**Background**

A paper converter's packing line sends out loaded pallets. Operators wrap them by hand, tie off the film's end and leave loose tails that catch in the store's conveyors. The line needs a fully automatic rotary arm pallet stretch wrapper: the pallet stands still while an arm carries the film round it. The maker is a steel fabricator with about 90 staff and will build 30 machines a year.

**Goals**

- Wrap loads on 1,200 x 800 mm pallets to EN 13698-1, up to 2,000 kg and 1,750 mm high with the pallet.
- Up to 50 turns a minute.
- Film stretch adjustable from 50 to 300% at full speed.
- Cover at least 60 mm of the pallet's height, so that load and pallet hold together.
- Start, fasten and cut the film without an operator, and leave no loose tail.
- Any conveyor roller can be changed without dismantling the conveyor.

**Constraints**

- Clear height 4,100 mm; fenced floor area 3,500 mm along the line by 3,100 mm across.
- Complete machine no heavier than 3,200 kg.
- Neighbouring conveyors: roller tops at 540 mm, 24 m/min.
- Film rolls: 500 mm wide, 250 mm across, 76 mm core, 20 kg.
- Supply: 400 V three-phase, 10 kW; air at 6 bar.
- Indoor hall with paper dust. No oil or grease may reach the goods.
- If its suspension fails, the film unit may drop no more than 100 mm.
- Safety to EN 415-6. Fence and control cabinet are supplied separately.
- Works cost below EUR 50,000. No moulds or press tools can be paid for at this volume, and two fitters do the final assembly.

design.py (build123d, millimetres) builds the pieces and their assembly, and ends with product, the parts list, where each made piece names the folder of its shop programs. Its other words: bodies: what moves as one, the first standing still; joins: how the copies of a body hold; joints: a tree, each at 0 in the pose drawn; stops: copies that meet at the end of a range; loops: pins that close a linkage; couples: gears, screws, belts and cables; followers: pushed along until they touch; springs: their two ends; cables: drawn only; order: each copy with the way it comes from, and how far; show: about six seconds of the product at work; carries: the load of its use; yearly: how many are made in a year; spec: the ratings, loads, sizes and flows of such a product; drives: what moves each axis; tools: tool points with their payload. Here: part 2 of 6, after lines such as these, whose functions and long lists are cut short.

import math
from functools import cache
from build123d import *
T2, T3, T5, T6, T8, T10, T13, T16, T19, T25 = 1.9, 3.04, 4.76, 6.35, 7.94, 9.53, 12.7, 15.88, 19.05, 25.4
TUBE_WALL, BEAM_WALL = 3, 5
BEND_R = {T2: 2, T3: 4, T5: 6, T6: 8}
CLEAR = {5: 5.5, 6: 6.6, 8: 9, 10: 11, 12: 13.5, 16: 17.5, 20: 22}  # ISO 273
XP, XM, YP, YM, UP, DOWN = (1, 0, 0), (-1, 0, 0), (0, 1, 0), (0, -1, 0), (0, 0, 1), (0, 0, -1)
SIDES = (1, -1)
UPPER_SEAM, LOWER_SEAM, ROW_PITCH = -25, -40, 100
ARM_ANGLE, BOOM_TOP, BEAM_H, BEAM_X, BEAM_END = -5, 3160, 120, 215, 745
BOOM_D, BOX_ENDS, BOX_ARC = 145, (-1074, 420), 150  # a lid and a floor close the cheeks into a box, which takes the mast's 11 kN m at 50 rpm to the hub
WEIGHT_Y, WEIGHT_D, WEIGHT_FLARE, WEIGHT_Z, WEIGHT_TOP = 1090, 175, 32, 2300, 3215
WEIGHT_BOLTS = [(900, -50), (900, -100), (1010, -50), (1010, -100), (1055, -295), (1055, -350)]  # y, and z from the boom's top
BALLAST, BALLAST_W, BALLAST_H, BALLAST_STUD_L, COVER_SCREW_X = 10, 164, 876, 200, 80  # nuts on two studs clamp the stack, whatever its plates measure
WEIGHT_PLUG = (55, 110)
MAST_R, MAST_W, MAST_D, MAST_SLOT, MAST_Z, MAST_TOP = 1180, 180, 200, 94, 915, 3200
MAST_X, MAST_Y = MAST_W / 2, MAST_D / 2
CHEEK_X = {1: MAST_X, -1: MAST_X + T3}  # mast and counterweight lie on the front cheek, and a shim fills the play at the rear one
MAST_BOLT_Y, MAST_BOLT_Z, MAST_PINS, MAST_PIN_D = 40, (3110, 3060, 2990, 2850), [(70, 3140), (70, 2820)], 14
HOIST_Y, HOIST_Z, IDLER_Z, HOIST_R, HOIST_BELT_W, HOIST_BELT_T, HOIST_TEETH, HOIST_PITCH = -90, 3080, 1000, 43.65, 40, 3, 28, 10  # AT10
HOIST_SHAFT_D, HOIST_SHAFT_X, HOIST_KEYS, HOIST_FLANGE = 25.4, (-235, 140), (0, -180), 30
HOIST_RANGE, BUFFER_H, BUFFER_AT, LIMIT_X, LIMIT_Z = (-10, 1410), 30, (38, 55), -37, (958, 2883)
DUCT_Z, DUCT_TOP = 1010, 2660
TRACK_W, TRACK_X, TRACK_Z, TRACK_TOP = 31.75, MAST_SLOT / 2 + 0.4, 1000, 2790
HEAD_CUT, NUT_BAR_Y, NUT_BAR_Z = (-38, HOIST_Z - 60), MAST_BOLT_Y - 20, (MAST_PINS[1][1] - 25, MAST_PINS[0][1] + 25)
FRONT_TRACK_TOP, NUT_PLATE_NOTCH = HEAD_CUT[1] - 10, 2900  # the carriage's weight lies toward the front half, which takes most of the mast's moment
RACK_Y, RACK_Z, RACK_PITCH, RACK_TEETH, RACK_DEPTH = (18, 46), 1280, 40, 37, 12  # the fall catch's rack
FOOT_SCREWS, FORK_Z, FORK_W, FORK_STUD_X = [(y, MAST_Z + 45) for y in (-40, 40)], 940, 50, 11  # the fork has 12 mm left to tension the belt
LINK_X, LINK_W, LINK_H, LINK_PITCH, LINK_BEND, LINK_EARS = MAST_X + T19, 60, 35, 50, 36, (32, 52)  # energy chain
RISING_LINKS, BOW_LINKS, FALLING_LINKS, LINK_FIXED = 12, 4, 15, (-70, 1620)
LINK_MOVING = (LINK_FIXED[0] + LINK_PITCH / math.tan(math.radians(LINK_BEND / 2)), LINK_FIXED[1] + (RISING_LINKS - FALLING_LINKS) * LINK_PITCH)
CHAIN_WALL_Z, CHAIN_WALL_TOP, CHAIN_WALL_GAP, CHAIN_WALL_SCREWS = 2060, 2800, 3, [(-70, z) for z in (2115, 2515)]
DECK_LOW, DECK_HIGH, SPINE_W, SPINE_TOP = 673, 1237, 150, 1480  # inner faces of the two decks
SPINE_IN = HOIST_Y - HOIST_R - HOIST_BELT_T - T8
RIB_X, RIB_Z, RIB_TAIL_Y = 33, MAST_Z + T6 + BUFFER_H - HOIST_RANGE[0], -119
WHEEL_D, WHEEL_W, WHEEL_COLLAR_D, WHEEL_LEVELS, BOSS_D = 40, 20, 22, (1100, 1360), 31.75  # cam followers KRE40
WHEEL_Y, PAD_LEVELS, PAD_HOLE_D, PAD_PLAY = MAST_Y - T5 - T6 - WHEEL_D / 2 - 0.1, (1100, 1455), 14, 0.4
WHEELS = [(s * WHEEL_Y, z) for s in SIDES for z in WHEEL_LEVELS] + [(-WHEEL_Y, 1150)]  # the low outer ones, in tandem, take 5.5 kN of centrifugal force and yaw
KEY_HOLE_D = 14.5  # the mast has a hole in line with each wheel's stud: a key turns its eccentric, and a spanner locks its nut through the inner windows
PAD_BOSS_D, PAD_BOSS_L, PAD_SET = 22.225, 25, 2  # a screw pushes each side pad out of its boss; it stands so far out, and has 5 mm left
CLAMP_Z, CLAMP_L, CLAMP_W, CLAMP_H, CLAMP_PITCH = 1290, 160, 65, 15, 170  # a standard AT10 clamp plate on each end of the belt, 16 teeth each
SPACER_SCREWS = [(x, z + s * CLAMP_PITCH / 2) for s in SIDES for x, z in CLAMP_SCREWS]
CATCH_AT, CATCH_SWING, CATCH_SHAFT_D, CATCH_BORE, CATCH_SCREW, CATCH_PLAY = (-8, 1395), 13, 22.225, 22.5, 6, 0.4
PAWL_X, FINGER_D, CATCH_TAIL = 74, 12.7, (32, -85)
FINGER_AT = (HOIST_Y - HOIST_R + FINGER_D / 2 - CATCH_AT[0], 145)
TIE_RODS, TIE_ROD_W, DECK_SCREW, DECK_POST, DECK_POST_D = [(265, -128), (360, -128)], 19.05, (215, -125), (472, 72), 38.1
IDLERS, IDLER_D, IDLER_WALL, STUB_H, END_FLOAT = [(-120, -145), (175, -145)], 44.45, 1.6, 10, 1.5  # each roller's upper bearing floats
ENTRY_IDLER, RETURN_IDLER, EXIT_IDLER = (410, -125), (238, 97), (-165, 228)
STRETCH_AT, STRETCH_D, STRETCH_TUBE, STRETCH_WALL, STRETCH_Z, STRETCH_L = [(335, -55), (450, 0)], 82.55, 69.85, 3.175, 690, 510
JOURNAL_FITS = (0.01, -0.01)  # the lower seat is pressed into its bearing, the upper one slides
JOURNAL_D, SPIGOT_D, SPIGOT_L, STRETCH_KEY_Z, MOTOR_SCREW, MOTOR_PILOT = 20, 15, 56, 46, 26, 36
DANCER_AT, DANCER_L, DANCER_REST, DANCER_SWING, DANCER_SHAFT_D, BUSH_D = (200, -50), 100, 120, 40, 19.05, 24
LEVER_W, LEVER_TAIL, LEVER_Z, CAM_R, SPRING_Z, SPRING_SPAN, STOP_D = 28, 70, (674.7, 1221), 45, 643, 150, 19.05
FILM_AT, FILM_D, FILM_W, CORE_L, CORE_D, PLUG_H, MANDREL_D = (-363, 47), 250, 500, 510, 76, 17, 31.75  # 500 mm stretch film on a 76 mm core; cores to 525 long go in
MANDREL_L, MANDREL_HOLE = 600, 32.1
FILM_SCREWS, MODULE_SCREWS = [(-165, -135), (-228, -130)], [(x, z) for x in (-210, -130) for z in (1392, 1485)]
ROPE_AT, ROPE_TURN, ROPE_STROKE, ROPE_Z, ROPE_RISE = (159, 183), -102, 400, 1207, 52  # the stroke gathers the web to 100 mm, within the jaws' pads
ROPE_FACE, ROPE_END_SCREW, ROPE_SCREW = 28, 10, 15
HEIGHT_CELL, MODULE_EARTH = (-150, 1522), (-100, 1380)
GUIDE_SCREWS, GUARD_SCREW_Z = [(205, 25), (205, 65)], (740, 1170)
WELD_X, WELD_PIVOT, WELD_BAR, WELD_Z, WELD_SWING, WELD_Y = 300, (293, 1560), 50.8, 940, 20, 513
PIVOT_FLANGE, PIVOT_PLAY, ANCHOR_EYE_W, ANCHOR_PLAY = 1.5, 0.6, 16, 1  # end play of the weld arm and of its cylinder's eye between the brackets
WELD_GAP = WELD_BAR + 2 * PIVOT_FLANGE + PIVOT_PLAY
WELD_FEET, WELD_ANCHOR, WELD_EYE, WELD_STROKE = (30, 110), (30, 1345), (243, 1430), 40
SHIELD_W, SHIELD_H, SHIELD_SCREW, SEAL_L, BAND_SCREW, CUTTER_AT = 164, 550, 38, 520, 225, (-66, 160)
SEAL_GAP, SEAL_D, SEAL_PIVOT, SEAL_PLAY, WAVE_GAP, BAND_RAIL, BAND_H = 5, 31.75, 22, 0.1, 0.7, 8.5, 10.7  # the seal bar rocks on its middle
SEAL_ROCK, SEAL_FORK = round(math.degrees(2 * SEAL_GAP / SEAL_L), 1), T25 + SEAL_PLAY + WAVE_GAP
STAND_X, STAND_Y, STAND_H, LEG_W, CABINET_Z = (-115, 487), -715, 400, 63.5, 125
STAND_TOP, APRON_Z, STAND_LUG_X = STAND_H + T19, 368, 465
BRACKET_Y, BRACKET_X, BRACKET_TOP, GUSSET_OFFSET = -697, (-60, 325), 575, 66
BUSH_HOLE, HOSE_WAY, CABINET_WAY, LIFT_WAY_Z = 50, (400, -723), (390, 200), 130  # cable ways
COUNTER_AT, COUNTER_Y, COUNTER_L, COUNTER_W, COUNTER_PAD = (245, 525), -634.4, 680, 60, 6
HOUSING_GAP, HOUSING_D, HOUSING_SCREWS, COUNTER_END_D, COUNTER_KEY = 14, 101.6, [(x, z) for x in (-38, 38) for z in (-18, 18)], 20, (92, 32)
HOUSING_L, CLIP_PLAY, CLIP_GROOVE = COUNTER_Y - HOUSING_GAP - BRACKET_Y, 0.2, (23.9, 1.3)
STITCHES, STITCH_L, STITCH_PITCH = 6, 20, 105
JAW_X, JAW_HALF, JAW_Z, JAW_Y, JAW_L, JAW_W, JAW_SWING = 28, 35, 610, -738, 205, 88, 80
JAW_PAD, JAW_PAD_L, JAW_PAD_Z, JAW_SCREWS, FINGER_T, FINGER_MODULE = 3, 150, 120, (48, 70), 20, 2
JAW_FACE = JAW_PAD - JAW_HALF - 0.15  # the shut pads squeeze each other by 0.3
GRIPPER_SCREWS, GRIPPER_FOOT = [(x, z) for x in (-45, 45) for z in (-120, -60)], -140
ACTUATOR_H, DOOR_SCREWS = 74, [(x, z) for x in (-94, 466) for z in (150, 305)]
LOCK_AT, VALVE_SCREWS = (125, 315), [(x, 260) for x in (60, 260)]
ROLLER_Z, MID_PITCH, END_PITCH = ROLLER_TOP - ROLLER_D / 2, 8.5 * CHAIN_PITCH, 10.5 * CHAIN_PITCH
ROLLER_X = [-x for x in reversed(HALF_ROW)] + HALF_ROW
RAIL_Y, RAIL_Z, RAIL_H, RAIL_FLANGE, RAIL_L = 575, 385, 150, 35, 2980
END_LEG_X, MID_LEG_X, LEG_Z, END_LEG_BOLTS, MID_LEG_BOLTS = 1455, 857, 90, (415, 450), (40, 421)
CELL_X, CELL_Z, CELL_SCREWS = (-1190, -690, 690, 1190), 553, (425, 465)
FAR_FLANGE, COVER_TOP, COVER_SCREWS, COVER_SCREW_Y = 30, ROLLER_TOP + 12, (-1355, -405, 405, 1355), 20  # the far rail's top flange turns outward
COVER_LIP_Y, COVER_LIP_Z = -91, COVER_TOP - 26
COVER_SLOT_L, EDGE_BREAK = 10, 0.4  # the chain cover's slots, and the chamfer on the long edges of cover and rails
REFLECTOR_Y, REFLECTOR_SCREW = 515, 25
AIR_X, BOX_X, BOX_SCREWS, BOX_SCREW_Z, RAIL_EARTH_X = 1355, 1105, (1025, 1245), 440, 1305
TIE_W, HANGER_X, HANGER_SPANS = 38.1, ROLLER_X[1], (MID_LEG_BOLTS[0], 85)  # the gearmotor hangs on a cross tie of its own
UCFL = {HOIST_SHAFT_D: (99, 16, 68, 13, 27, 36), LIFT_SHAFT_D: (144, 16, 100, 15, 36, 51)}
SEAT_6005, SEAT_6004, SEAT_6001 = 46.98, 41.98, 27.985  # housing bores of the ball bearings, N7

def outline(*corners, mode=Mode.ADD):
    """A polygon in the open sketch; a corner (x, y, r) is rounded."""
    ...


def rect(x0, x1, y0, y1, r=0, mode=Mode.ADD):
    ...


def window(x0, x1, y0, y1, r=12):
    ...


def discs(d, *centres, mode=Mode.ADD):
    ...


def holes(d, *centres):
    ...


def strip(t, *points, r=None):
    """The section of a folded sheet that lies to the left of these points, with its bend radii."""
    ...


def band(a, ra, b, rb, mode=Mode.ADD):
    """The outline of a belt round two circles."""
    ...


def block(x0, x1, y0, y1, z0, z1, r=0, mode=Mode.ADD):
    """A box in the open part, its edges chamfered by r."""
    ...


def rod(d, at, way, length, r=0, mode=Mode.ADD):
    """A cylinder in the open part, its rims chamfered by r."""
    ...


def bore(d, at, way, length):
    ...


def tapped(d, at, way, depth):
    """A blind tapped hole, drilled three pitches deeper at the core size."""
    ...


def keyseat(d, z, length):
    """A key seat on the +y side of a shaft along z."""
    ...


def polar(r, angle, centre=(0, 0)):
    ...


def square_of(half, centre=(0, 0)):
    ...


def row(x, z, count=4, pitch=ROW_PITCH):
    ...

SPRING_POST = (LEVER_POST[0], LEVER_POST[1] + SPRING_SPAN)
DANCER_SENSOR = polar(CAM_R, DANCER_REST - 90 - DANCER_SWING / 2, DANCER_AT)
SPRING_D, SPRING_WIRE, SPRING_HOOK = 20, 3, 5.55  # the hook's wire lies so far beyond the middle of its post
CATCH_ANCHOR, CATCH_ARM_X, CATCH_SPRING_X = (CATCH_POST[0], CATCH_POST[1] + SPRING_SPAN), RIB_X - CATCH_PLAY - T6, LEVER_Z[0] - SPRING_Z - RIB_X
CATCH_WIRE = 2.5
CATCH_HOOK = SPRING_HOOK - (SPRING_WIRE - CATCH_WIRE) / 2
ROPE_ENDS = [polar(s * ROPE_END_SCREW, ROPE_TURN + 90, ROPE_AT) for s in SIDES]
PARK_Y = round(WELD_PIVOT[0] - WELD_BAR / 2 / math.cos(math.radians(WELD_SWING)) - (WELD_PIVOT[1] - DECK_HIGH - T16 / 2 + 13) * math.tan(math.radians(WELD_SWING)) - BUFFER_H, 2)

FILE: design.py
def make_boom_tie():
    with BuildPart() as tie:
        with BuildSketch():
            rect(-CHEEK_X[-1], CHEEK_X[1], BEAM_H / 2 + T10 + 0.5 - BOOM_D, BEAM_H / 2 - T10 - 0.5)
            holes(64, (0, 0))
        extrude(amount=T10)
    return tie.part


def weight_section():
    return [(0, 0), (MAST_X, 0), (MAST_X, WEIGHT_D), (MAST_X + WEIGHT_FLARE - 4, WEIGHT_D + WEIGHT_FLARE - 4)]


def make_weight_shell():
    """Half of the counterweight's case; the other half is the same piece upside down."""
    half = (WEIGHT_TOP - WEIGHT_Z) / 2 - T13
    with BuildPart() as shell:
        with BuildSketch():
            strip(T5, *weight_section())
        extrude(amount=half, both=True)
        bore(30, (MAST_X, 48, 22 - half), XM, T5)
    return shell.part


def make_weight_end():
    """Its tapped hole takes a lifting eye at the top, and is plugged at the bottom."""
    side = [(MAST_X, 0, 11), (MAST_X, WEIGHT_D, 6), (MAST_X + WEIGHT_FLARE, WEIGHT_D + WEIGHT_FLARE)]
    with BuildPart() as end:
        with BuildSketch():
            outline(*side, *[(-c[0], *c[1:]) for c in reversed(side)])
            holes(12, WEIGHT_PLUG)
        extrude(amount=T13)
        for s in SIDES:
            tapped(6, (s * COVER_SCREW_X, WEIGHT_D + WEIGHT_FLARE, T13 / 2), YM, 14)
    return end.part


def make_weight_cover():
    half = (WEIGHT_TOP - WEIGHT_Z) / 2
    with BuildPart() as cover:
        with BuildSketch():
            RectangleRounded(2 * (MAST_X + WEIGHT_FLARE), 2 * half + 8, 4)
            holes(CLEAR[6], *[(a * COVER_SCREW_X, b * (half - T13 / 2)) for a in SIDES for b in SIDES])
        extrude(amount=T3)
    return cover.part


def make_weight_tongue():
    with BuildPart() as tongue:
        with BuildSketch():
            outline((WEIGHT_Y, WEIGHT_TOP - BOOM_TOP - T13), (870, 0, 10), (870, -BEAM_H - 5, 10), (1025, -165, 40), (1025, -375, 20), (WEIGHT_Y, -375))
            holes(12, *WEIGHT_BOLTS)
        extrude(amount=T13)
    return tongue.part


def make_weight_shim():  # packed to suit; the pack is drawn as one sheet
    with BuildPart() as shim:
        with BuildSketch():
            outline((WEIGHT_Y - 10, -25, 8), (875, -25, 8), (875, -BEAM_H, 8), (1030, -160, 40), (1030, -372, 8), (WEIGHT_Y - 10, -372, 8))
            holes(CLEAR[12], *WEIGHT_BOLTS)
        extrude(amount=T3)
    return shim.part


def make_ballast_plate():
    with BuildPart() as plate:
        with BuildSketch():
            RectangleRounded(BALLAST_W, BALLAST_H, 8)
            holes(CLEAR[16], *row(0, -1.5 * ROW_PITCH, 2, 3 * ROW_PITCH))
        extrude(amount=T16)
    return plate.part


# ---------------------------------------------------------------- mast and hoist

def mast_half(side):
    """Half of the mast's C section. The windows of the inner face lie across the seam."""
    points = [(side * MAST_SLOT / 2, -MAST_Y), (side * MAST_X, -MAST_Y), (side * MAST_X, MAST_Y), (0, MAST_Y)]
    with BuildPart() as half:
        with BuildSketch(Plane.XY.offset(MAST_Z)):
            strip(T5, *points[::side])
        extrude(amount=MAST_TOP - MAST_Z)
        with BuildSketch(Plane.YZ):
            rect(-MAST_D, *HEAD_CUT, MAST_TOP + 10)
            discs(CLEAR[12], *[(MAST_BOLT_Y, z) for z in MAST_BOLT_Z])
            discs(MAST_PIN_D, *MAST_PINS)
            discs(CLEAR[8], *FOOT_SCREWS)
            discs(KEY_HOLE_D, *WHEELS)
            if side > 0:
                discs(6, *CHAIN_WALL_SCREWS)
                for z in (1475, 1760, 2000, 2425, 2625):
                    rect(-55, -18, z - 75, z + 75, 6)
            else:
                discs(45, *row(-42, 1190, 15))
        extrude(amount=side * MAST_W, mode=Mode.SUBTRACT)
        with BuildSketch(Plane.XZ):
            for _, z in row(0, 1080, 7, 220):  # the lowest is the spanner's way to the lower wheels
                rect(-40, 40, z - 88, z + 88, 8)
            if side < 0:
                discs(18, *[(LIMIT_X, z) for z in LIMIT_Z])
        extrude(amount=-MAST_D, mode=Mode.SUBTRACT)
    return half.part


def make_mast_front_half():
    return mast_half(1)


def make_mast_rear_half():
    return mast_half(-1)


def make_mast_nut_bar():
    with BuildPart() as bar:
        with BuildSketch():
            rect(NUT_BAR_Y, MAST_Y - 11, *NUT_BAR_Z, 5)
            holes(12, *[(MAST_BOLT_Y, z) for z in MAST_BOLT_Z])
            holes(MAST_PIN_D, *MAST_PINS)
        extrude(amount=T13)
    return bar.part


def make_mast_nut_plate():
    """Fills the front half's head from track to track, and takes their load to the bolts and pins. It is dressed to fit between them, and welded to both and to the wall.
    Its outer leg runs out to a point, and the carriage's upper pad and pawl rise into the notch."""
    (low, high), edge, step = NUT_BAR_Z, MAST_Y - T5 - T6, HEAD_CUT[0] + 8
    with BuildPart() as plate:
        with BuildSketch():
            outline((NUT_BAR_Y, low, 5), (edge, low, 5), (edge, high, 5), (step, high, 5), (step, FRONT_TRACK_TOP, 20), (-edge, FRONT_TRACK_TOP, 5),
                    (-edge, low + 5, 3), (9 - edge, low + 5, 3), (-NUT_BAR_Y, NUT_PLATE_NOTCH, 15), (NUT_BAR_Y, NUT_PLATE_NOTCH, 15))
            holes(12, *[(MAST_BOLT_Y, z) for z in MAST_BOLT_Z])
            holes(MAST_PIN_D, *MAST_PINS)
        extrude(amount=T13)
    return plate.part


def make_mast_shim():  # packed to suit; the pack is drawn as one sheet
    with BuildPart() as shim:
        with BuildSketch():
            rect(NUT_BAR_Y, MAST_Y - 11, *NUT_BAR_Z, 5)
            holes(CLEAR[12], *[(MAST_BOLT_Y, z) for z in MAST_BOLT_Z])
            holes(CLEAR[16], *MAST_PINS)
        extrude(amount=T3)
    return shim.part


def wheel_track(top):
    """Bright flat bar that spreads a wheel's load along the wall. Each pair is clamped on a ground gauge bar while it is stitch welded, which keeps it parallel."""
    with BuildPart() as track:
        with BuildSketch():
            Rectangle(TRACK_W, T6)
        extrude(amount=top - TRACK_Z)
    return track.part


def make_wheel_track():  # the rear pair ends below the upper limit switch
    return wheel_track(TRACK_TOP)


def make_front_wheel_track():
    """The front pair runs on past the lower pin, along the nut plate. Its upper half is welded without a break."""
    return wheel_track(FRONT_TRACK_TOP)


def make_catch_rack():
    """Its ledges face up; the pawl rides over the ramps when the carriage is lifted out."""
    (tip, back), length = RACK_Y, RACK_TEETH * RACK_PITCH
    tooth = [(tip + RACK_DEPTH, -24), (tip, -6), (tip, 0), (tip + RACK_DEPTH, 0)]
    with BuildPart() as rack:
        with BuildSketch():
            outline((back, -24), *[(y, z + k * RACK_PITCH) for k in range(RACK_TEETH) for y, z in tooth], (tip + RACK_DEPTH, length), (back, length))
        extrude(amount=T10, dir=UP)
    return rack.part


def make_mast_head_plate():
    """Takes the gearmotor on one side of the mast and the flange bearing on the other."""
    with BuildPart() as plate:
        with BuildSketch():
            outline((-50, -72, 15), (-10, -105, 10), (54, -105), (54, 125), (-25, 125, 15), (-50, 70, 20))
            holes(36, (0, 0))
            holes(CLEAR[8], *square_of(HOIST_FLANGE))
            holes(12, *[(0, s * UCFL[HOIST_SHAFT_D][0] / 2) for s in SIDES])
        extrude(amount=T13)
    return plate.part


def make_mast_cap():
    with BuildPart() as cap:
        with BuildSketch():
            rect(-MAST_X, MAST_X, -110, MAST_Y, 10)
        extrude(amount=T5)
    return cap.part


def make_buffer_plate():
    with BuildPart() as plate:
        with BuildSketch():
            outline((-42, MAST_Y - T5), (-62, 50, 8), (-62, 30, 8), (62, 30, 8), (62, 50, 8), (42, MAST_Y - T5))
            holes(8, *[(s * BUFFER_AT[0], BUFFER_AT[1]) for s in SIDES])
        extrude(amount=T10)
    return plate.part


def make_cable_duct():
    with BuildPart() as duct:
        with BuildSketch():
            strip(T2, (0, 10), (17, 10), (17, 85), (0, 85))
        extrude(amount=DUCT_TOP - DUCT_Z)
        with BuildSketch(Plane.YZ):
            rect(0, 45, LINK_FIXED[1] - DUCT_Z - 260, LINK_FIXED[1] - DUCT_Z - 90)  # cable way to the energy chain
            discs(KEY_HOLE_D, *[(WHEEL_Y, z - DUCT_Z) for z in WHEEL_LEVELS])
        extrude(amount=20, mode=Mode.SUBTRACT)
    return duct.part


def make_chain_pad():
    with BuildPart() as pad:
        with BuildSketch():
            rect(-17, 17, -LINK_EARS[1] - 12, 10 - LINK_EARS[0], 4)
            holes(6, *[(0, -z) for z in LINK_EARS])
        extrude(amount=T19)
    return pad.part


def make_chain_wall():
    """The energy chain's rising run lies against it when the arm spins."""
    back = LINK_FIXED[0] - LINK_H / 2 - CHAIN_WALL_GAP
    with BuildPart() as piece:
        with BuildSketch(Plane.XY.offset(CHAIN_WALL_Z)):
            strip(T3, (MAST_X, back + 32), (MAST_X, back - T3), (LINK_X + LINK_W - 3, back - T3))
        extrude(amount=CHAIN_WALL_TOP - CHAIN_WALL_Z)
        for y, z in CHAIN_WALL_SCREWS:
            bore(CLEAR[6], (MAST_X, y, z), XP, T3)
    return piece.part


def make_mast_foot():
    x = MAST_X - T5
    with BuildPart() as foot:
        with BuildSketch(Plane.XZ):
            strip(T6, (-x, 70), (-x, 0), (x, 0), (x, 70), r=11)
        extrude(amount=MAST_Y - 14, both=True)
        block(0.7 - FORK_W / 2, FORK_W / 2 - 0.7, -MAST_Y - 15, 0, 0, T6)  # a tongue that guides the fork
        with BuildSketch(Plane.YZ):
            discs(8, *[(y, z - MAST_Z) for y, z in FOOT_SCREWS])
        extrude(amount=MAST_W, both=True, mode=Mode.SUBTRACT)
        with BuildSketch():
            discs(8, *[(s * BUFFER_AT[0], BUFFER_AT[1]) for s in SIDES])
            discs(CLEAR[8], *[(s * FORK_STUD_X, HOIST_Y) for s in SIDES])
        extrude(amount=T6, mode=Mode.SUBTRACT)
    return foot.part


def make_fork_base():
    """Two studs, side by side, draw it down to tension the hoist belt and make it track; each is locked in the mast's foot by two nuts."""
    with BuildPart() as base:
        with BuildSketch():
            Rectangle(FORK_W, 52)
            holes(8, *[(s * FORK_STUD_X, 0) for s in SIDES])
        extrude(amount=T10)
    return base.part


def make_fork_cheek():
    high, tail = IDLER_Z - FORK_Z, MAST_Z + 1 - FORK_Z
    with BuildPart() as cheek:
        with BuildSketch():
            outline((-26, tail, 3), (2, tail, 3), (2, 0), (26, 0), (18, high + 16, 14), (-18, high + 16, 14), (-26, 0))
            holes(CLEAR[8], (0, high))
        extrude(amount=T5)
    return cheek.part


def make_idler_pulley():
    """Flanged, for the hoist belt; two 6004 bearings sit against the web in its bore."""
    with BuildPart() as pulley:
        with BuildSketch(Plane.XZ):
            half = [(18, 11), (SEAT_6004 / 2, 11), (SEAT_6004 / 2, 22.5), (21.5, 23), (47, 23), (47, 21), (HOIST_R, 21)]
            outline(*half, *[(r, -z) for r, z in reversed(half)])
        revolve(axis=Axis.Z)
    return pulley.part


def make_idler_axle():
    with BuildPart() as axle:
        with BuildSketch(Plane.XZ):
            half = [(12.5, 11), (10.005, 11), (10.005, FORK_W / 2 - 0.5), (9.5, FORK_W / 2), (4, FORK_W / 2)]
            outline(*half, *[(r, -z) for r, z in reversed(half)])
        revolve(axis=Axis.Z)
    return axle.part


def make_hoist_shaft():
    with BuildPart() as shaft:
        rod(HOIST_SHAFT_D, (0, 0, HOIST_SHAFT_X[0]), UP, HOIST_SHAFT_X[1] - HOIST_SHAFT_X[0])
        for z in HOIST_KEYS:
            keyseat(HOIST_SHAFT_D, z, 40)
    return shaft.part


# ---------------------------------------------------------------- carriage

def make_spine():
    with BuildPart() as spine:
        with BuildSketch(Plane.XY.offset(DECK_LOW)):
            strip(T5, (-SPINE_W / 2, -110), (-SPINE_W / 2, SPINE_IN - T5), (SPINE_W / 2, SPINE_IN - T5), (SPINE_W / 2, -110))
        extrude(amount=SPINE_TOP - DECK_LOW)
        with BuildSketch(Plane.XZ):
            discs(CLEAR[8], *[(x, CLAMP_Z + z) for x, z in SPACER_SCREWS])
            rect(-28, 22, 720, 830, 6)
        extrude(amount=MAST_D, mode=Mode.SUBTRACT)
    return spine.part


def make_trolley_rib():
    """Reaches from the spine through the mast's slot and carries five wheels and two pads. Its tail stiffens the spine down to the lower yoke."""
    low, foot = WHEEL_LEVELS[0] - 40, DECK_LOW + 25
    with BuildPart() as rib:
        with BuildSketch():
            outline((SPINE_IN, foot), (RIB_TAIL_Y, foot, 8), (RIB_TAIL_Y, low, 12), (-10, low, 15), (30, RIB_Z, 6), (88, RIB_Z, 6), (88, SPINE_TOP, 6), (SPINE_IN, SPINE_TOP))
            window(-35, 40, 1190, 1320, 25)
            holes(WHEEL_COLLAR_D, *WHEELS)
            holes(CATCH_BORE, CATCH_AT)
            holes(10, CATCH_ANCHOR, *[(0, z) for z in PAD_LEVELS])
        extrude(amount=T10)
    return rib.part


def make_wheel_boss():
    """Sets a wheel out close to the mast's side wall. It is reamed with the rib for the stud's eccentric collar, which takes up the play."""
    return tube(BOSS_D, (BOSS_D - WHEEL_COLLAR_D) / 2, T16)


def make_catch_boss():
    return tube(38.1, (38.1 - CATCH_BORE) / 2, PAWL_X - CATCH_PLAY - RIB_X - T10)


def make_catch_shaft():
    with BuildPart() as shaft:
        rod(CATCH_SHAFT_D, (0, 0, 0), UP, PAWL_X + T10 - 3 - CATCH_ARM_X - T6)  # it ends inside the pawl, which leaves room for the weld
        for s in SIDES:
            tapped(6, (0, s * CATCH_SCREW, 0), UP, 13)
    return shaft.part


def make_catch_pawl():
    with BuildPart() as pawl:
        with BuildSketch():
            Circle(20)
            outline((-19, 0), (-2, -65, 3), (20, -70), (13, -45, 20), (17, 0))
            holes(CATCH_BORE, (0, 0))
        extrude(amount=T10)
    return pawl.part


def make_catch_arm():
    with BuildPart() as arm:
        with BuildSketch():
            band((0, 0), 17, FINGER_AT, 13)
            band((0, 0), 16.5, CATCH_TAIL, 12)
            holes(CLEAR[6], *[(0, s * CATCH_SCREW) for s in SIDES])
            holes(FINGER_D + 0.2, FINGER_AT)
            holes(10, CATCH_TAIL)
        extrude(amount=T6)
    return arm.part


def make_catch_finger():
    with BuildPart() as finger:
        rod(FINGER_D, (0, 0, 0), UP, 50)
    return finger.part


def make_pad_boss():
    return tube(PAD_BOSS_D, (PAD_BOSS_D - PAD_HOLE_D) / 2, PAD_BOSS_L)


def make_side_pad():
    """Its spigot is a push fit in the boss, and bears on the setting screw; its face slides on the mast's side wall."""
    length, neck, spigot = MAST_X - T5 - RIB_X - T10 - PAD_SET - PAD_PLAY, PAD_BOSS_L + 1, PAD_HOLE_D / 2 + 0.05
    with BuildPart() as pad:
        with BuildSketch(Plane.XZ):
            outline((0, 0), (spigot - 0.4, 0), (spigot, 1), (spigot, neck), (15, neck), (15, length - 1), (14, length), (0, length))
        revolve(axis=Axis.Z)
    return pad.part


def make_yoke():
    x, y = SPINE_W / 2, SPINE_IN - T5
    with BuildPart() as yoke:
        with BuildSketch():
            outline((-250, -108, 8), (-250, -150, 12), (-130, -182, 40), (150, -182, 40), (432, -143, 22), (432, -108, 6), (x, -108), (x, y, T5 + BEND_R[T5]), (-x, y, T5 + BEND_R[T5]), (-x, -108))
            holes(CLEAR[10], *TIE_RODS)
            holes(CLEAR[6], *IDLERS, ENTRY_IDLER)
            holes(10, DECK_SCREW, *FILM_SCREWS)
        extrude(amount=T10)
    return yoke.part


def make_module_plate():
    with BuildPart() as plate:
        with BuildSketch():
            outline((-SPINE_W / 2, 1355), (-SPINE_W / 2, SPINE_TOP), (-135, 1540, 12), (-165, 1540, 12), (-190, 1510, 12), (-232, 1510, 8), (-232, 1355, 8))
            holes(CLEAR[6], *MODULE_SCREWS)
            holes(18, HEIGHT_CELL)
            holes(6, MODULE_EARTH)
        extrude(amount=T5)
    return plate.part


def make_clamp_spacer():
    with BuildPart() as spacer:
        with BuildSketch():
            RectangleRounded(CLAMP_W, CLAMP_PITCH + CLAMP_L, 4)
            holes(CLEAR[8], *SPACER_SCREWS)
        extrude(amount=T8)
    return spacer.part


def deck_holes():
    holes(CLEAR[10], *TIE_RODS, DECK_SCREW, DECK_POST)
    holes(CLEAR[6], RETURN_IDLER)
    holes(16.5, ENTRY_IDLER)  # room for a screw head
    holes(MOTOR_PILOT, *STRETCH_AT)
    holes(CLEAR[5], *ROPE_ENDS)
    holes(BUSH_D, DANCER_AT)


def make_lower_deck():
    """The ends of its curved slot stop the dancer."""
    spare = math.degrees(1 / LEVER_TAIL)
    with BuildPart() as deck:
        with BuildSketch():
            outline((172, -104, 6), (197, -150, 8), (440, -155, 110), (500, -30, 30), (500, 100, 25), (300, 100, 30), (285, 155, 12), (186, 168, 12), (186, 210, 15), (133, 210, 20), (133, 160, 20),
                    (215, 115, 20), (215, 20, 30), (172, -25, 20))
            deck_holes()
            holes(10, SPRING_POST)
            way = Edge.make_three_point_arc(*[polar(LEVER_TAIL, DANCER_REST - 90 - turn, DANCER_AT) for turn in (spare, DANCER_SWING / 2, DANCER_SWING - spare)])
            SlotArc(way, STOP_D + 2, mode=Mode.SUBTRACT)
        extrude(amount=-T16)
        for x, y in STRETCH_AT:
            bore(SEAT_6004, (x, y, 0), DOWN, 12)
    return deck.part


def make_upper_deck():
    with BuildPart() as deck:
        with BuildSketch():
            outline((172, -104, 6), (197, -150, 8), (440, -155, 110), (505, -30, 30), (505, 105, 25), (400, 135, 20), (WELD_X + 19, 135, 3), (WELD_X + 19, PARK_Y, 3), (WELD_X - 19, PARK_Y, 3),
                    (WELD_X - 19, 135, 3), (215, 135, 20), (195, 210, 15), (133, 210, 20), (133, 135, 20), (172, 110, 15))
            deck_holes()
            holes(CLEAR[6], *[c for at in STRETCH_AT for c in square_of(MOTOR_SCREW, at)])
            holes(CLEAR[8], *[(WELD_X + s * (WELD_GAP + T13) / 2, y) for s in SIDES for y in WELD_FEET])
            holes(8, *GUIDE_SCREWS)
            holes(18, DANCER_SENSOR)
        extrude(amount=T16)
        for x, y in STRETCH_AT:
            bore(SEAT_6004, (x, y, 0), UP, 12)
        tapped(8, (WELD_X, PARK_Y, T16 / 2), YM, 14)
    return deck.part


def exit_finger():
    """The corners of the finger that reaches past the mast to the exit idler."""
    x, y = EXIT_IDLER
    return [(x - 30, y + 28, 25), (x + 30, y + 28, 25), (x + 30, -90, 15), (-145, -108, 8), (-145, -160, 8)]


def make_film_deck():
    with BuildPart() as deck:
        with BuildSketch():
            outline(*exit_finger(), (-255, -150, 20), (-435, 30, 45), (-365, 125, 45), (-200, -20, 20))
            holes(CLEAR[10], *FILM_SCREWS)
            holes(MANDREL_HOLE, FILM_AT)
            holes(CLEAR[6], EXIT_IDLER)
        extrude(amount=T16, dir=DOWN)
    return deck.part

def make_exit_arm():
    """Holds the top of the exit idler, and reaches over the roll to hold the top of the mandrel."""
    with BuildPart() as arm:
        with BuildSketch():
            outline(*exit_finger(), (-255, -150, 20), (-412, 48, 30), (-365, 96, 30), (-200, -45, 20))
            holes(CLEAR[10], *FILM_SCREWS)
            holes(MANDREL_HOLE, FILM_AT)
            holes(CLEAR[6], EXIT_IDLER)
        extrude(amount=T16, dir=UP)
    return arm.part


def make_deck_post():
    length = DECK_HIGH - DECK_LOW
    with BuildPart() as post:
        rod(DECK_POST_D, (0, 0, 0), UP, length)
        tapped(10, (0, 0, 0), UP, 24)
        tapped(10, (0, 0, length), DOWN, 24)
    return post.part


def make_tie_rod():
    length = DECK_HIGH - DECK_LOW - 2 * T10
    with BuildPart() as tie:
        with BuildSketch():
            Rectangle(TIE_ROD_W, TIE_ROD_W)
        extrude(amount=length)
        tapped(10, (0, 0, 0), UP, 24)
        tapped(10, (0, 0, length), DOWN, 24)
        for z in GUARD_SCREW_Z:
            bore(6, (0, -TIE_ROD_W / 2, z - DECK_LOW - T10), YP, TIE_ROD_W)
    return tie.part


def make_nip_guard():
    """Stands inside the film's entry loop and keeps its two runs apart."""
    with BuildPart() as guard:
        with BuildSketch():
            rect(TIE_RODS[0][0] - 22, TIE_RODS[1][0] + 12, STRETCH_Z - 2, STRETCH_Z + STRETCH_L + 15, 5)
            for z in (760, 1135):
                window(290, 335, z - 45, z + 45, 6)
            holes(CLEAR[6], *[(x, z) for x, _ in TIE_RODS for z in GUARD_SCREW_Z])
        extrude(amount=T2)
    return guard.part


def tube(d, wall, length):
    with BuildPart() as piece:
        with BuildSketch():
            Circle(d / 2)
            Circle(d / 2 - wall, mode=Mode.SUBTRACT)
        extrude(amount=length)
    return piece.part


def box_tube(w, h, length, wall=TUBE_WALL):
    with BuildPart() as piece:
        with BuildSketch():
            RectangleRounded(w, h, 2 * wall)
            RectangleRounded(w - 2 * wall, h - 2 * wall, wall, mode=Mode.SUBTRACT)
        extrude(amount=length)
    return piece.part


def make_stretch_tube():
    return tube(STRETCH_TUBE, STRETCH_WALL, STRETCH_L)


def make_stretch_sleeve():  # the coverer grinds it true on the roller's journals and balances the roller; that step is left out
    return tube(STRETCH_D, (STRETCH_D - STRETCH_TUBE) / 2 - 0.025, STRETCH_L)


def journal(collar, fit):
    """A plug for a stretch tube's end, which lies at z = 0, with the seat of a 6004 bearing. The seat is ground after welding."""
    plug, seat = STRETCH_TUBE / 2 - STRETCH_WALL - 0.03, (JOURNAL_D + fit) / 2
    with BuildPart() as piece:
        with BuildSketch(Plane.XZ):
            outline((0, -18), (plug - 1, -18), (plug, -17), (plug, 0), (STRETCH_TUBE / 2 - 1, 0), (STRETCH_TUBE / 2 - 1, 4), (13, 4), (13, collar),
                    (seat, collar), (seat, collar + 13), (seat - 1, collar + 14), (0, collar + 14))
        revolve(axis=Axis.Z)
    return piece.part


def make_lower_journal():
    return journal(STRETCH_Z - DECK_LOW, JOURNAL_FITS[0])


def make_drive_journal():
    """It slides in its bearing and in the gearmotor's coupling, and its collar stays clear of them."""
    collar = DECK_HIGH - STRETCH_Z - STRETCH_L
    with BuildPart() as piece:
        add(journal(collar - END_FLOAT, JOURNAL_FITS[1]))
        rod(SPIGOT_D, (0, 0, collar), UP, 14 + SPIGOT_L, 1)
        keyseat(SPIGOT_D, collar + STRETCH_KEY_Z, 32)
    return piece.part


def make_idler_tube():
    return tube(IDLER_D, IDLER_WALL, DECK_HIGH - DECK_LOW - 2 * (T10 + STUB_H) - END_FLOAT)


def make_exit_tube():
    return tube(IDLER_D, IDLER_WALL, DECK_HIGH - DECK_LOW - 2 * STUB_H - END_FLOAT)


def make_dancer_tube():
    return tube(IDLER_D, IDLER_WALL, LEVER_Z[1] - LEVER_Z[0] - T10 - 2 * STUB_H - END_FLOAT)


def roller_cap(rim):
    """A plug for an idler tube's end, which lies at z = 0, with the seat of a 6001 bearing. Retaining compound fills the gap to the drawn bore."""
    plug = IDLER_D / 2 - IDLER_WALL - 0.12
    with BuildPart() as cap:
        with BuildSketch(Plane.XZ):
            outline((7, -14), (plug - 1, -14), (plug, -13), (plug, 0), (IDLER_D / 2 - 0.5, 0), (rim, 5), (rim, 7), (14.5, 7), (SEAT_6001 / 2, 6.5), (SEAT_6001 / 2, -1), (11, -1), (11, -2), (7, -2))
        revolve(axis=Axis.Z)
    return cap.part


def make_idler_cap():
    return roller_cap(IDLER_D / 2 - 0.5)


def make_edge_guide():
    """The dancer roller's cap, flared to gather the film's edge."""
    return roller_cap(27)


def roller_stub(fit):
    seat = (12 + fit) / 2
    with BuildPart() as stub:
        with BuildSketch(Plane.XZ):
            outline((3, 0), (7.5, 0), (7.5, STUB_H - 7), (seat, STUB_H - 7), (seat, 15.5), (5.5, 16), (3, 16))
        revolve(axis=Axis.Z)
    return stub.part


def make_roller_stub():
    """Pressed into a roller's lower bearing, which locates the roller."""
    return roller_stub(0.01)


def make_floating_stub():
    """Slides in a roller's upper bearing."""
    return roller_stub(-0.03)


def dancer_lever(outward):
    """The lower lever has a tail for the spring; the upper one a spiral edge, which covers the sensor more and more as it swings."""
    with BuildPart() as lever:
        with BuildSketch():
            band((0, 0), 20, (DANCER_L, 0), LEVER_W / 2)
            if outward < 0:
                band((0, 0), 19, (0, -LEVER_TAIL), 15)
                holes(10, (0, -LEVER_TAIL))
            else:
                edge = [polar(CAM_R + 0.35 * turn, turn - 90) for turn in (-0.8 * DANCER_SWING, 0, 0.8 * DANCER_SWING)]
                add(Face(Wire([Edge.make_line((0, 0), edge[0]), Edge.make_three_point_arc(*edge), Edge.make_line(edge[2], (0, 0))])))
            holes(DANCER_SHAFT_D + 0.25, (0, 0))
        extrude(amount=T10)
        with Locations(Plane((DANCER_L, 0, T10 * (outward > 0)), z_dir=(0, 0, outward))):
            CounterSinkHole(CLEAR[6] / 2, 13.5 / 2, counter_sink_angle=90)
    return lever.part


def make_lower_lever():
    return dancer_lever(-1)


def make_upper_lever():
    return dancer_lever(1)


def make_dancer_shaft():
    with BuildPart() as shaft:
        rod(DANCER_SHAFT_D, (0, 0, 0), UP, DECK_HIGH - DECK_LOW + 28)
    return shaft.part


def make_dancer_collar():
    return tube(25.4, 3, DECK_HIGH - 2.2 - LEVER_Z[1] - T10)


def make_dancer_bush():
    with BuildPart() as bush:
        with BuildSketch(Plane.XZ):
            r, seat = DANCER_SHAFT_D / 2 + 0.04, BUSH_D / 2 + 0.02
            outline((r, -14), (seat - 0.4, -14), (seat, -13), (seat, 0), (15, 0), (15, 1.6), (r + 0.5, 1.6), (r, 1.1))
        revolve(axis=Axis.Z)
    return bush.part


def make_stop_sleeve():
    return tube(STOP_D, 3, LEVER_Z[0] - DECK_LOW + T16)


def tension_spring(wire, hook):  # its coils and hooks are drawn as a tube
    length, eye = SPRING_SPAN + 2 * hook, hook + 0.8
    with BuildPart() as spring:
        add(tube(SPRING_D, wire, length))
        for z in (eye, length - eye):
            bore(12.2 - SPRING_WIRE + wire, (0, -SPRING_D / 2, z), YP, SPRING_D)  # the eyes of the hooks
    return spring.part


def make_dancer_spring():
    return tension_spring(SPRING_WIRE, SPRING_HOOK)


def make_catch_spring():
    return tension_spring(CATCH_WIRE, CATCH_HOOK)


def make_mandrel():
    """A pin that drops through exit arm, roll and film deck, and hangs by its knob. It is drawn up to change the roll, which slides in from the side."""
    with BuildPart() as mandrel:
        rod(MANDREL_D, (0, 0, 0), UP, MANDREL_L)
        tapped(10, (0, 0, MANDREL_L), DOWN, 24)
    return mandrel.part


def make_core_plug():
    """Grips the film's 76 mm core and runs on the mandrel; the lower one rubs on the deck and brakes the roll."""
    r = MANDREL_D / 2 + 0.1
    with BuildPart() as plug:
        with BuildSketch(Plane.XZ):
            outline((r, 4), (r + 4, 0), (47, 0), (47, PLUG_H), (CORE_D / 2, PLUG_H), (CORE_D / 2, 45), (CORE_D / 2 - 4, 60), (r + 4, 60), (r, 56))
        revolve(axis=Axis.Z)
    return plug.part


def make_chain_guide():
    """Carries the moving end of the energy chain and steadies its run. Its top corner is cut back to pass the boom."""
    high, edge = 1750 - DECK_HIGH - T16, 105
    with BuildPart() as guide:
        with BuildSketch(Plane.XZ.offset(-edge)):
            strip(T5, (0, high), (0, 0), (52, 0))
        extrude(amount=edge - 5)
        with BuildSketch(Plane.YZ.offset(-1)):
            rect(22, 62, LINK_MOVING[1] - DECK_HIGH, high - 70, 10)
            rect(LINK_MOVING[0] - 30, LINK_MOVING[0] + 11, 30, 140, 10)  # cable way
            outline((edge, high - 170), (edge, high), (edge - 20, high), (edge - 20, high - 140))
            discs(CLEAR[6], *[(LINK_MOVING[0], LINK_MOVING[1] - z - DECK_HIGH - T16) for z in LINK_EARS])
        extrude(amount=T5 + 1, mode=Mode.SUBTRACT)
        for x, y in GUIDE_SCREWS:
            bore(CLEAR[8], (x - LINK_X - LINK_W, y, 0), UP, T5)
    return guide.part


def make_roping_block():
    """Screwed on the cylinder's slide; it carries the wheel above it."""
    with BuildPart() as piece:
        block(0, T10, -T25 / 2, T25 / 2, -ROPE_SCREW - 10, ROPE_RISE + 12)
        for s in SIDES:
            bore(CLEAR[5], (0, 0, s * ROPE_SCREW), XP, T10)
        bore(8, (0, 0, ROPE_RISE), XP, T10)
    return piece.part


def make_roping_wheel():
    """Rides on the film's upper edge and pushes it down to a rope."""
    with BuildPart() as wheel:
        with BuildSketch(Plane.XZ):
            outline((6.1, 0), (20, 0), (20, 2), (13, 7), (13, 9), (20, 14), (20, 16), (6.1, 16))
        revolve(axis=Axis.Z)
    return wheel.part


def make_roping_pin():
    with BuildPart() as pin:
        with BuildSketch(Plane.XZ):
            outline((4.25, 0), (5.7, 0), (6, 0.3), (6, 16.3), (9, 16.3), (9, 18.5), (4.25, 18.5))
        revolve(axis=Axis.Z)
    return pin.part


# ---------------------------------------------------------------- welder

def make_weld_bracket():
    foot = DECK_HIGH + T16
    y, z = WELD_PIVOT[0], WELD_PIVOT[1] - foot
    with BuildPart() as bracket:
        with BuildSketch():
            outline((8, 0), (135, 0), (y - 30, 25, 20), (y + 26, z + 30, 24), (y - 22, z + 30, 24), (170, 150, 60), (8, 116, 12))
            outline((110, 60, 10), (y - 62, 70, 12), (y - 35, z - 85, 6), (195, 120, 40), mode=Mode.SUBTRACT)
            holes(CLEAR[8], (y, z))
            holes(CLEAR[12], (WELD_ANCHOR[0], WELD_ANCHOR[1] - foot))
        extrude(amount=T13)
        for at in WELD_FEET:
            tapped(8, (at, 0, T13 / 2), YP, 20)
    return bracket.part


def make_pivot_pin():
    with BuildPart() as pin:
        with BuildSketch(Plane.XZ):
            outline((4, 0), (7.5, 0), (7.98, 0.5), (7.98, WELD_GAP - 0.5), (7.5, WELD_GAP), (4, WELD_GAP))
        revolve(axis=Axis.Z)
    return pin.part


def make_anchor_sleeve():
    """Two of these centre the cylinder's eye between the brackets."""
    return tube(19.05, 3.175, (WELD_GAP - ANCHOR_EYE_W - ANCHOR_PLAY) / 2)


def make_weld_arm():
    low = WELD_Z - WELD_PIVOT[1] - 32
    with BuildPart() as arm:
        add(box_tube(WELD_BAR, WELD_BAR, 30 - low).moved(Pos(0, 0, low)))
        bore(18, (-WELD_BAR / 2, 0, 0), XP, WELD_BAR)
    return arm.part


def make_weld_lug():
    reach = WELD_PIVOT[0] - WELD_BAR / 2 - WELD_EYE[0]
    with BuildPart() as lug:
        with BuildSketch():
            outline((reach, -24), (reach, 24), (-17, 17, 14), (-17, -17, 14))
            holes(12, (0, 0))
        extrude(amount=T10)
    return lug.part


def make_weld_outrigger():
    return tube(38.1, TUBE_WALL, WELD_Y - T10 - WELD_PIVOT[0] - WELD_BAR / 2)


def make_weld_flange():
    with BuildPart() as flange:
        with BuildSketch():
            Circle(52)
            holes(8, *[(s * SHIELD_SCREW, 0) for s in SIDES])
            holes(12.5, (0, 0))
        extrude(amount=T10)
    return flange.part


def make_seal_lug():
    """Two of these stand on the flange, through the shield, and carry the seal bar's pivot."""
    pivot = T3 + SEAL_PIVOT
    with BuildPart() as lug:
        with BuildSketch():
            outline((-16, 0), (16, 0), (14, pivot + 13, 11), (-14, pivot + 13, 11))
            holes(CLEAR[8], (0, pivot))
        extrude(amount=T6)
    return lug.part


def make_seal_sleeve():
    """Clamped between the lugs; the seal bar rocks on it."""
    with BuildPart() as sleeve:
        with BuildSketch(Plane.XZ):
            outline((4.25, 0), (5.6, 0), (5.98, 0.4), (5.98, SEAL_FORK - 0.4), (5.6, SEAL_FORK), (4.25, SEAL_FORK))
        revolve(axis=Axis.Z)
    return sleeve.part


def make_weld_shield():
    x, z = SHIELD_W / 2, SHIELD_H / 2
    with BuildPart() as shield:
        with BuildSketch():
            strip(T3, (-x, 0), (x, 0), (x, 46))
        extrude(amount=z, both=True)
        with BuildSketch(Plane.XZ):
            outline((-x, -z, 40), (x + 1, -z), (x + 1, z), (-x, z, 40))
            for s in SIDES:
                with Locations((0, s * 152)):
                    SlotOverall(175, 30, rotation=90, mode=Mode.SUBTRACT)
                with Locations((-x, s * 85)):
                    SlotOverall(85, 50, rotation=90, mode=Mode.SUBTRACT)
            window(-26, 26, -22, 22, 5)
            holes(CLEAR[8], *[(s * SHIELD_SCREW, 0) for s in SIDES])
            holes(CLEAR[6], *[(CUTTER_AT[0], s * CUTTER_AT[1]) for s in SIDES])
        extrude(amount=-50, mode=Mode.INTERSECT)
    return shield.part


def make_seal_bar():
    """Pivoted at its middle, it lays the band flat on the counter plate however that leans. Its ends stop on the shield."""
    with BuildPart() as bar:
        block(-T25 / 2, T25 / 2, -SEAL_L / 2, SEAL_L / 2, 0, SEAL_D)
        bore(12, (-T25 / 2, 0, SEAL_PIVOT - SEAL_GAP), XP, T25)
        for s in SIDES:
            bore(CLEAR[5], (0, s * BAND_SCREW, 0), UP, SEAL_D)
    return bar.part


# ---------------------------------------------------------------- clamp stand

def make_stand_leg():
    with BuildPart() as leg:
        add(box_tube(LEG_W, LEG_W, STAND_H - T8))
        for z in {z for _, z in DOOR_SCREWS}:
            for s in SIDES:
                bore(5, (s * (DOOR_SCREWS[0][0] - STAND_X[0]), -LEG_W / 2, z - T8), YP, TUBE_WALL)
    return leg.part


def make_stand_foot():
    with BuildPart() as foot:
        with BuildSketch():
            RectangleRounded(150, 84, 12)
            holes(CLEAR[12], (-56, 0), (56, 0), (0, 0))
        extrude(amount=T8)
    return foot.part


def make_stand_deck():
    with BuildPart() as deck:
        with BuildSketch():
            rect(STAND_X[0] - 45, STAND_X[1] + 45, STAND_Y - 50, STAND_Y + 60, 12)
            holes(BUSH_HOLE, HOSE_WAY)
        extrude(amount=T19)
    return deck.part


def make_stand_apron():
    with BuildPart() as apron:
        with BuildSketch():
            rect(STAND_X[0] - LEG_W / 2 + 8, STAND_X[1] + LEG_W / 2 - 8, APRON_Z, STAND_H)
        extrude(amount=T10)
    return apron.part


def make_stand_lug():
    """Takes a stay of the fence."""
    with BuildPart() as lug:
        with BuildSketch():
            rect(-22, 22, APRON_Z - 45, STAND_H - 8, 5)
            holes(CLEAR[10], (0, APRON_Z - 24))
        extrude(amount=T6)
    return lug.part


def make_cabinet():
    with BuildPart() as cabinet:
        with BuildSketch(Plane.YZ.offset(STAND_X[0] + LEG_W / 2)):
            strip(T3, (STAND_Y - LEG_W / 2, CABINET_Z), (STAND_Y + LEG_W / 2 - 6, CABINET_Z), (STAND_Y + LEG_W / 2 - 6, STAND_H))
        extrude(amount=STAND_X[1] - STAND_X[0] - LEG_W)
        with BuildSketch(Plane.XZ):
            discs(CLEAR[6], *VALVE_SCREWS)
            discs(BUSH_HOLE, CABINET_WAY)
        extrude(amount=-STAND_Y, mode=Mode.SUBTRACT)
    return cabinet.part


def make_cabinet_door():
    with BuildPart() as door:
        with BuildSketch():
            rect(DOOR_SCREWS[0][0] - 9, DOOR_SCREWS[-1][0] + 9, CABINET_Z, APRON_Z - 2, 5)
            holes(CLEAR[5], *DOOR_SCREWS)
            holes(19.5, LOCK_AT)
            for x, z in row(10, 175, 4, 50):
                window(x - 22, x + 22, z - 19, z + 19, 5)
        extrude(amount=T2)
    return door.part


def make_actuator_bracket():
    """A wall, welded on the stand's deck, for the gripper and the counter plate's bearings and actuator."""
    left, right = BRACKET_X
    with BuildPart() as bracket:
        with BuildSketch():
            outline((left, STAND_TOP), (right, STAND_TOP), (right, BRACKET_TOP, 15), (left, BRACKET_TOP, 15))
            holes(44, COUNTER_AT)
            holes(CLEAR[8], *[(COUNTER_AT[0] + x, COUNTER_AT[1] + z) for x, z in HOUSING_SCREWS], *[(JAW_X + x, JAW_Z + z) for x, z in GRIPPER_SCREWS])
        extrude(amount=T10)
    return bracket.part


def make_bracket_gusset():
    with BuildPart() as gusset:
        with BuildSketch():
            outline((0, 0), (38, 0), (38, 15), (12, BRACKET_TOP - STAND_TOP - 10), (0, BRACKET_TOP - STAND_TOP - 10))
        extrude(amount=T10)
    return gusset.part


def make_counter_housing():
    """Its two 6005 bearings take the 95 N m with which film and welder tilt the counter plate, and spare the actuator."""
    seat = SEAT_6005 / 2
    with BuildPart() as housing:
        with BuildSketch(Plane.XZ):
            half = [(21, 12), (seat, 12), (seat, 0.5), (seat + 0.5, 0), (HOUSING_D / 2 - 1.5, 0), (HOUSING_D / 2 - 0.5, 1)]
            outline(*half, *[(r, HOUSING_L - z) for r, z in reversed(half)])
        revolve(axis=Axis.Z)
        for x, y in HOUSING_SCREWS:
            bore(CLEAR[8], (x, y, 0), UP, HOUSING_L)
    return housing.part


def make_counter_shaft():
    """Welded to the counter plate at z = 0. A circlip keeps it in its bearings, and its keyed end enters the actuator."""
    clip, (groove, width), seat, end = HOUSING_GAP + HOUSING_L + CLIP_PLAY, CLIP_GROOVE, 12.495, COUNTER_END_D / 2
    step, tip = clip + 5, COUNTER_KEY[0] + COUNTER_KEY[1] / 2 + 4
    with BuildPart() as shaft:
        with BuildSketch(Plane.XZ):
            outline((0, 0), (18.5, 0), (18.5, HOUSING_GAP - 2), (15, HOUSING_GAP - 2), (15, HOUSING_GAP), (seat, HOUSING_GAP), (seat, clip), (groove / 2, clip), (groove / 2, clip + width),
                    (seat, clip + width), (seat, step - 1), (seat - 1, step), (end, step), (end, tip - 1), (end - 1, tip), (0, tip))
        revolve(axis=Axis.Z)
        keyseat(COUNTER_END_D, *COUNTER_KEY)
    return shaft.part


def make_counter_plate():
    with BuildPart() as plate:
        with BuildSketch():
            rect(-COUNTER_W / 2, COUNTER_W / 2, -COUNTER_W / 2, COUNTER_L, COUNTER_W / 2 - 2)
        extrude(amount=T6)
    return plate.part


def make_counter_rib():  # only its feet are welded, in stitches, so that the plate stays straight
    with BuildPart() as rib:
        with BuildSketch():
            outline((0, -20), (38, -20, 6), (38, 250), (10, COUNTER_L - 25, 4), (0, COUNTER_L - 25))
            for k in range(STITCHES):
                window(-3, 2, STITCH_L + k * STITCH_PITCH, (k + 1) * STITCH_PITCH, 1.5)
        extrude(amount=T6)
    return rib.part


def make_counter_pad():  # silicone sponge with a skin of PTFE cloth, on which the film slides; drawn as plain foam
    with BuildPart() as pad:
        with BuildSketch():
            RectangleRounded(30, SEAL_L - 10, 5)
        extrude(amount=COUNTER_PAD)
    return pad.part


def make_clamp_jaw():
    """Its tip is rounded, so that it doesn't nick the film."""
    foot = JAW_SCREWS[0] - 10
    with BuildPart() as jaw:
        with BuildSketch():
            outline((JAW_FACE, foot, 5), (16, foot, 5), (JAW_W + JAW_FACE, 80, 30), (JAW_W + JAW_FACE, JAW_L, JAW_W - 14), (JAW_FACE, JAW_L, 10))
            holes(CLEAR[8], *[(0, y) for y in JAW_SCREWS])
        extrude(amount=T10)
    return jaw.part


def make_jaw_pad():
    with BuildPart() as pad:
        with BuildSketch():
            Rectangle(JAW_PAD_L, T10)
        extrude(amount=JAW_PAD)
    return pad.part


# ---------------------------------------------------------------- conveyor

def hanger_bolts(*spans):
    return [(HANGER_X + s * x, MID_LEG_BOLTS[1]) for s in SIDES for x in spans]


def rail(top_flange, top, clear_6, tapped_6, clear_10, edge_break):
    """Folded along x; its web's outer face lies at y = 0, and its bottom flange points inward. Hands meet the flanges' edges, so these are broken."""
    leg_bolts = [(s * END_LEG_X, z) for s in SIDES for z in END_LEG_BOLTS] + [(s * MID_LEG_X + a * MID_LEG_BOLTS[0], MID_LEG_BOLTS[1]) for s in SIDES for a in SIDES]
    with BuildPart() as piece:
        with BuildSketch(Plane.YZ):
            strip(T5, (top_flange, top), (0, top), (0, RAIL_Z), (RAIL_FLANGE, RAIL_Z))
        extrude(amount=RAIL_L / 2, both=True)
        if edge_break:
            chamfer([edge for edge in piece.edges().filter_by(Axis.X) if round(edge.center().Y, 2) in (top_flange, RAIL_FLANGE)], edge_break)
        with BuildSketch(Plane.XZ):
            discs(CLEAR[12], *[(x, ROLLER_Z) for x in ROLLER_X])
            discs(CLEAR[10], *leg_bolts, *clear_10)
            discs(6, *tapped_6)
            if clear_6:
                discs(CLEAR[6], *clear_6)
        extrude(amount=-T5, mode=Mode.SUBTRACT)
    return piece.part


def make_near_rail(edge_break=EDGE_BREAK):
    return rail(RAIL_FLANGE, RAIL_Z + RAIL_H, [], [(x, z) for x in (*CELL_X, AIR_X) for z in CELL_SCREWS], hanger_bolts(HANGER_SPANS[0]), edge_break)


def make_far_rail(edge_break=EDGE_BREAK):
    """Open above the axles: with the cover off, and its chains and two bolts undone, any roller tips up at this end and draws out of the near rail."""
    with BuildPart() as piece:
        add(rail(-FAR_FLANGE, COVER_TOP - T2 - T5, [(-x, BOX_SCREW_Z) for x in BOX_SCREWS], [(-RAIL_EARTH_X, BOX_SCREW_Z)], [(-x, z) for x, z in hanger_bolts(*HANGER_SPANS)], edge_break))
        for x in COVER_SCREWS:
            bore(6, (x, -COVER_SCREW_Y, COVER_TOP - T2), DOWN, T5)
    return piece.part


def make_chain_cover(edge_break=EDGE_BREAK):
    """One round hole places it along the rail; its other screws stand in slots, which their heads cover. It is lifted off by hand, so its long edges are broken."""
    first, fixed, *others = [(x, COVER_SCREW_Y) for x in COVER_SCREWS]
    with BuildPart() as cover:
        with BuildSketch(Plane.YZ):
            strip(T2, (FAR_FLANGE, COVER_TOP), (COVER_LIP_Y, COVER_TOP), (COVER_LIP_Y, COVER_LIP_Z))
        extrude(amount=RAIL_L / 2, both=True)
        if edge_break:
            long_edges = cover.edges().filter_by(Axis.X)
            chamfer(long_edges.group_by(Axis.Y)[-1] + long_edges.group_by(Axis.Z)[0], edge_break)
        with BuildSketch(Plane.XY.offset(COVER_TOP)):
            discs(CLEAR[6], fixed)
            with Locations(first, *others):
                SlotOverall(COVER_SLOT_L, CLEAR[6])
        extrude(amount=-T2, mode=Mode.SUBTRACT)
        for x in CELL_X:
            for s in SIDES:
                bore(CLEAR[5], (x + s * REFLECTOR_SCREW, REFLECTOR_Y - RAIL_Y, COVER_TOP), DOWN, T2)
    return cover.part


def make_conveyor_leg():
    return box_tube(LEG_W, LEG_W, RAIL_Z - LEG_Z - 2 * T19)


def make_leg_stub():
    """The socket for a fence stay."""
    return box_tube(50.8, 50.8, 55)


def make_leg_cap():
    with BuildPart() as cap:
        with BuildSketch():
            RectangleRounded(LEG_W, LEG_W, 2 * T3)
            holes(20, (0, 0))
        extrude(amount=T19)
    return cap.part


def make_leg_lug():
    with BuildPart() as lug:
        with BuildSketch():
            outline((-26, 0), (26, 0), (26, 85, 10), (-26, 85, 10))
            holes(CLEAR[10], *[(0, z - RAIL_Z) for z in END_LEG_BOLTS])
        extrude(amount=T6)
    return lug.part


def make_leg_gusset():
    with BuildPart() as gusset:
        with BuildSketch():
            outline((-62, 0, 6), (62, 0, 6), (62, 70, 15), (28, 120, 10), (-28, 120, 10), (-62, 70, 15))
            holes(CLEAR[10], *[(s * MID_LEG_BOLTS[0], MID_LEG_BOLTS[1] - RAIL_Z) for s in SIDES])
        extrude(amount=T6)
    return gusset.part
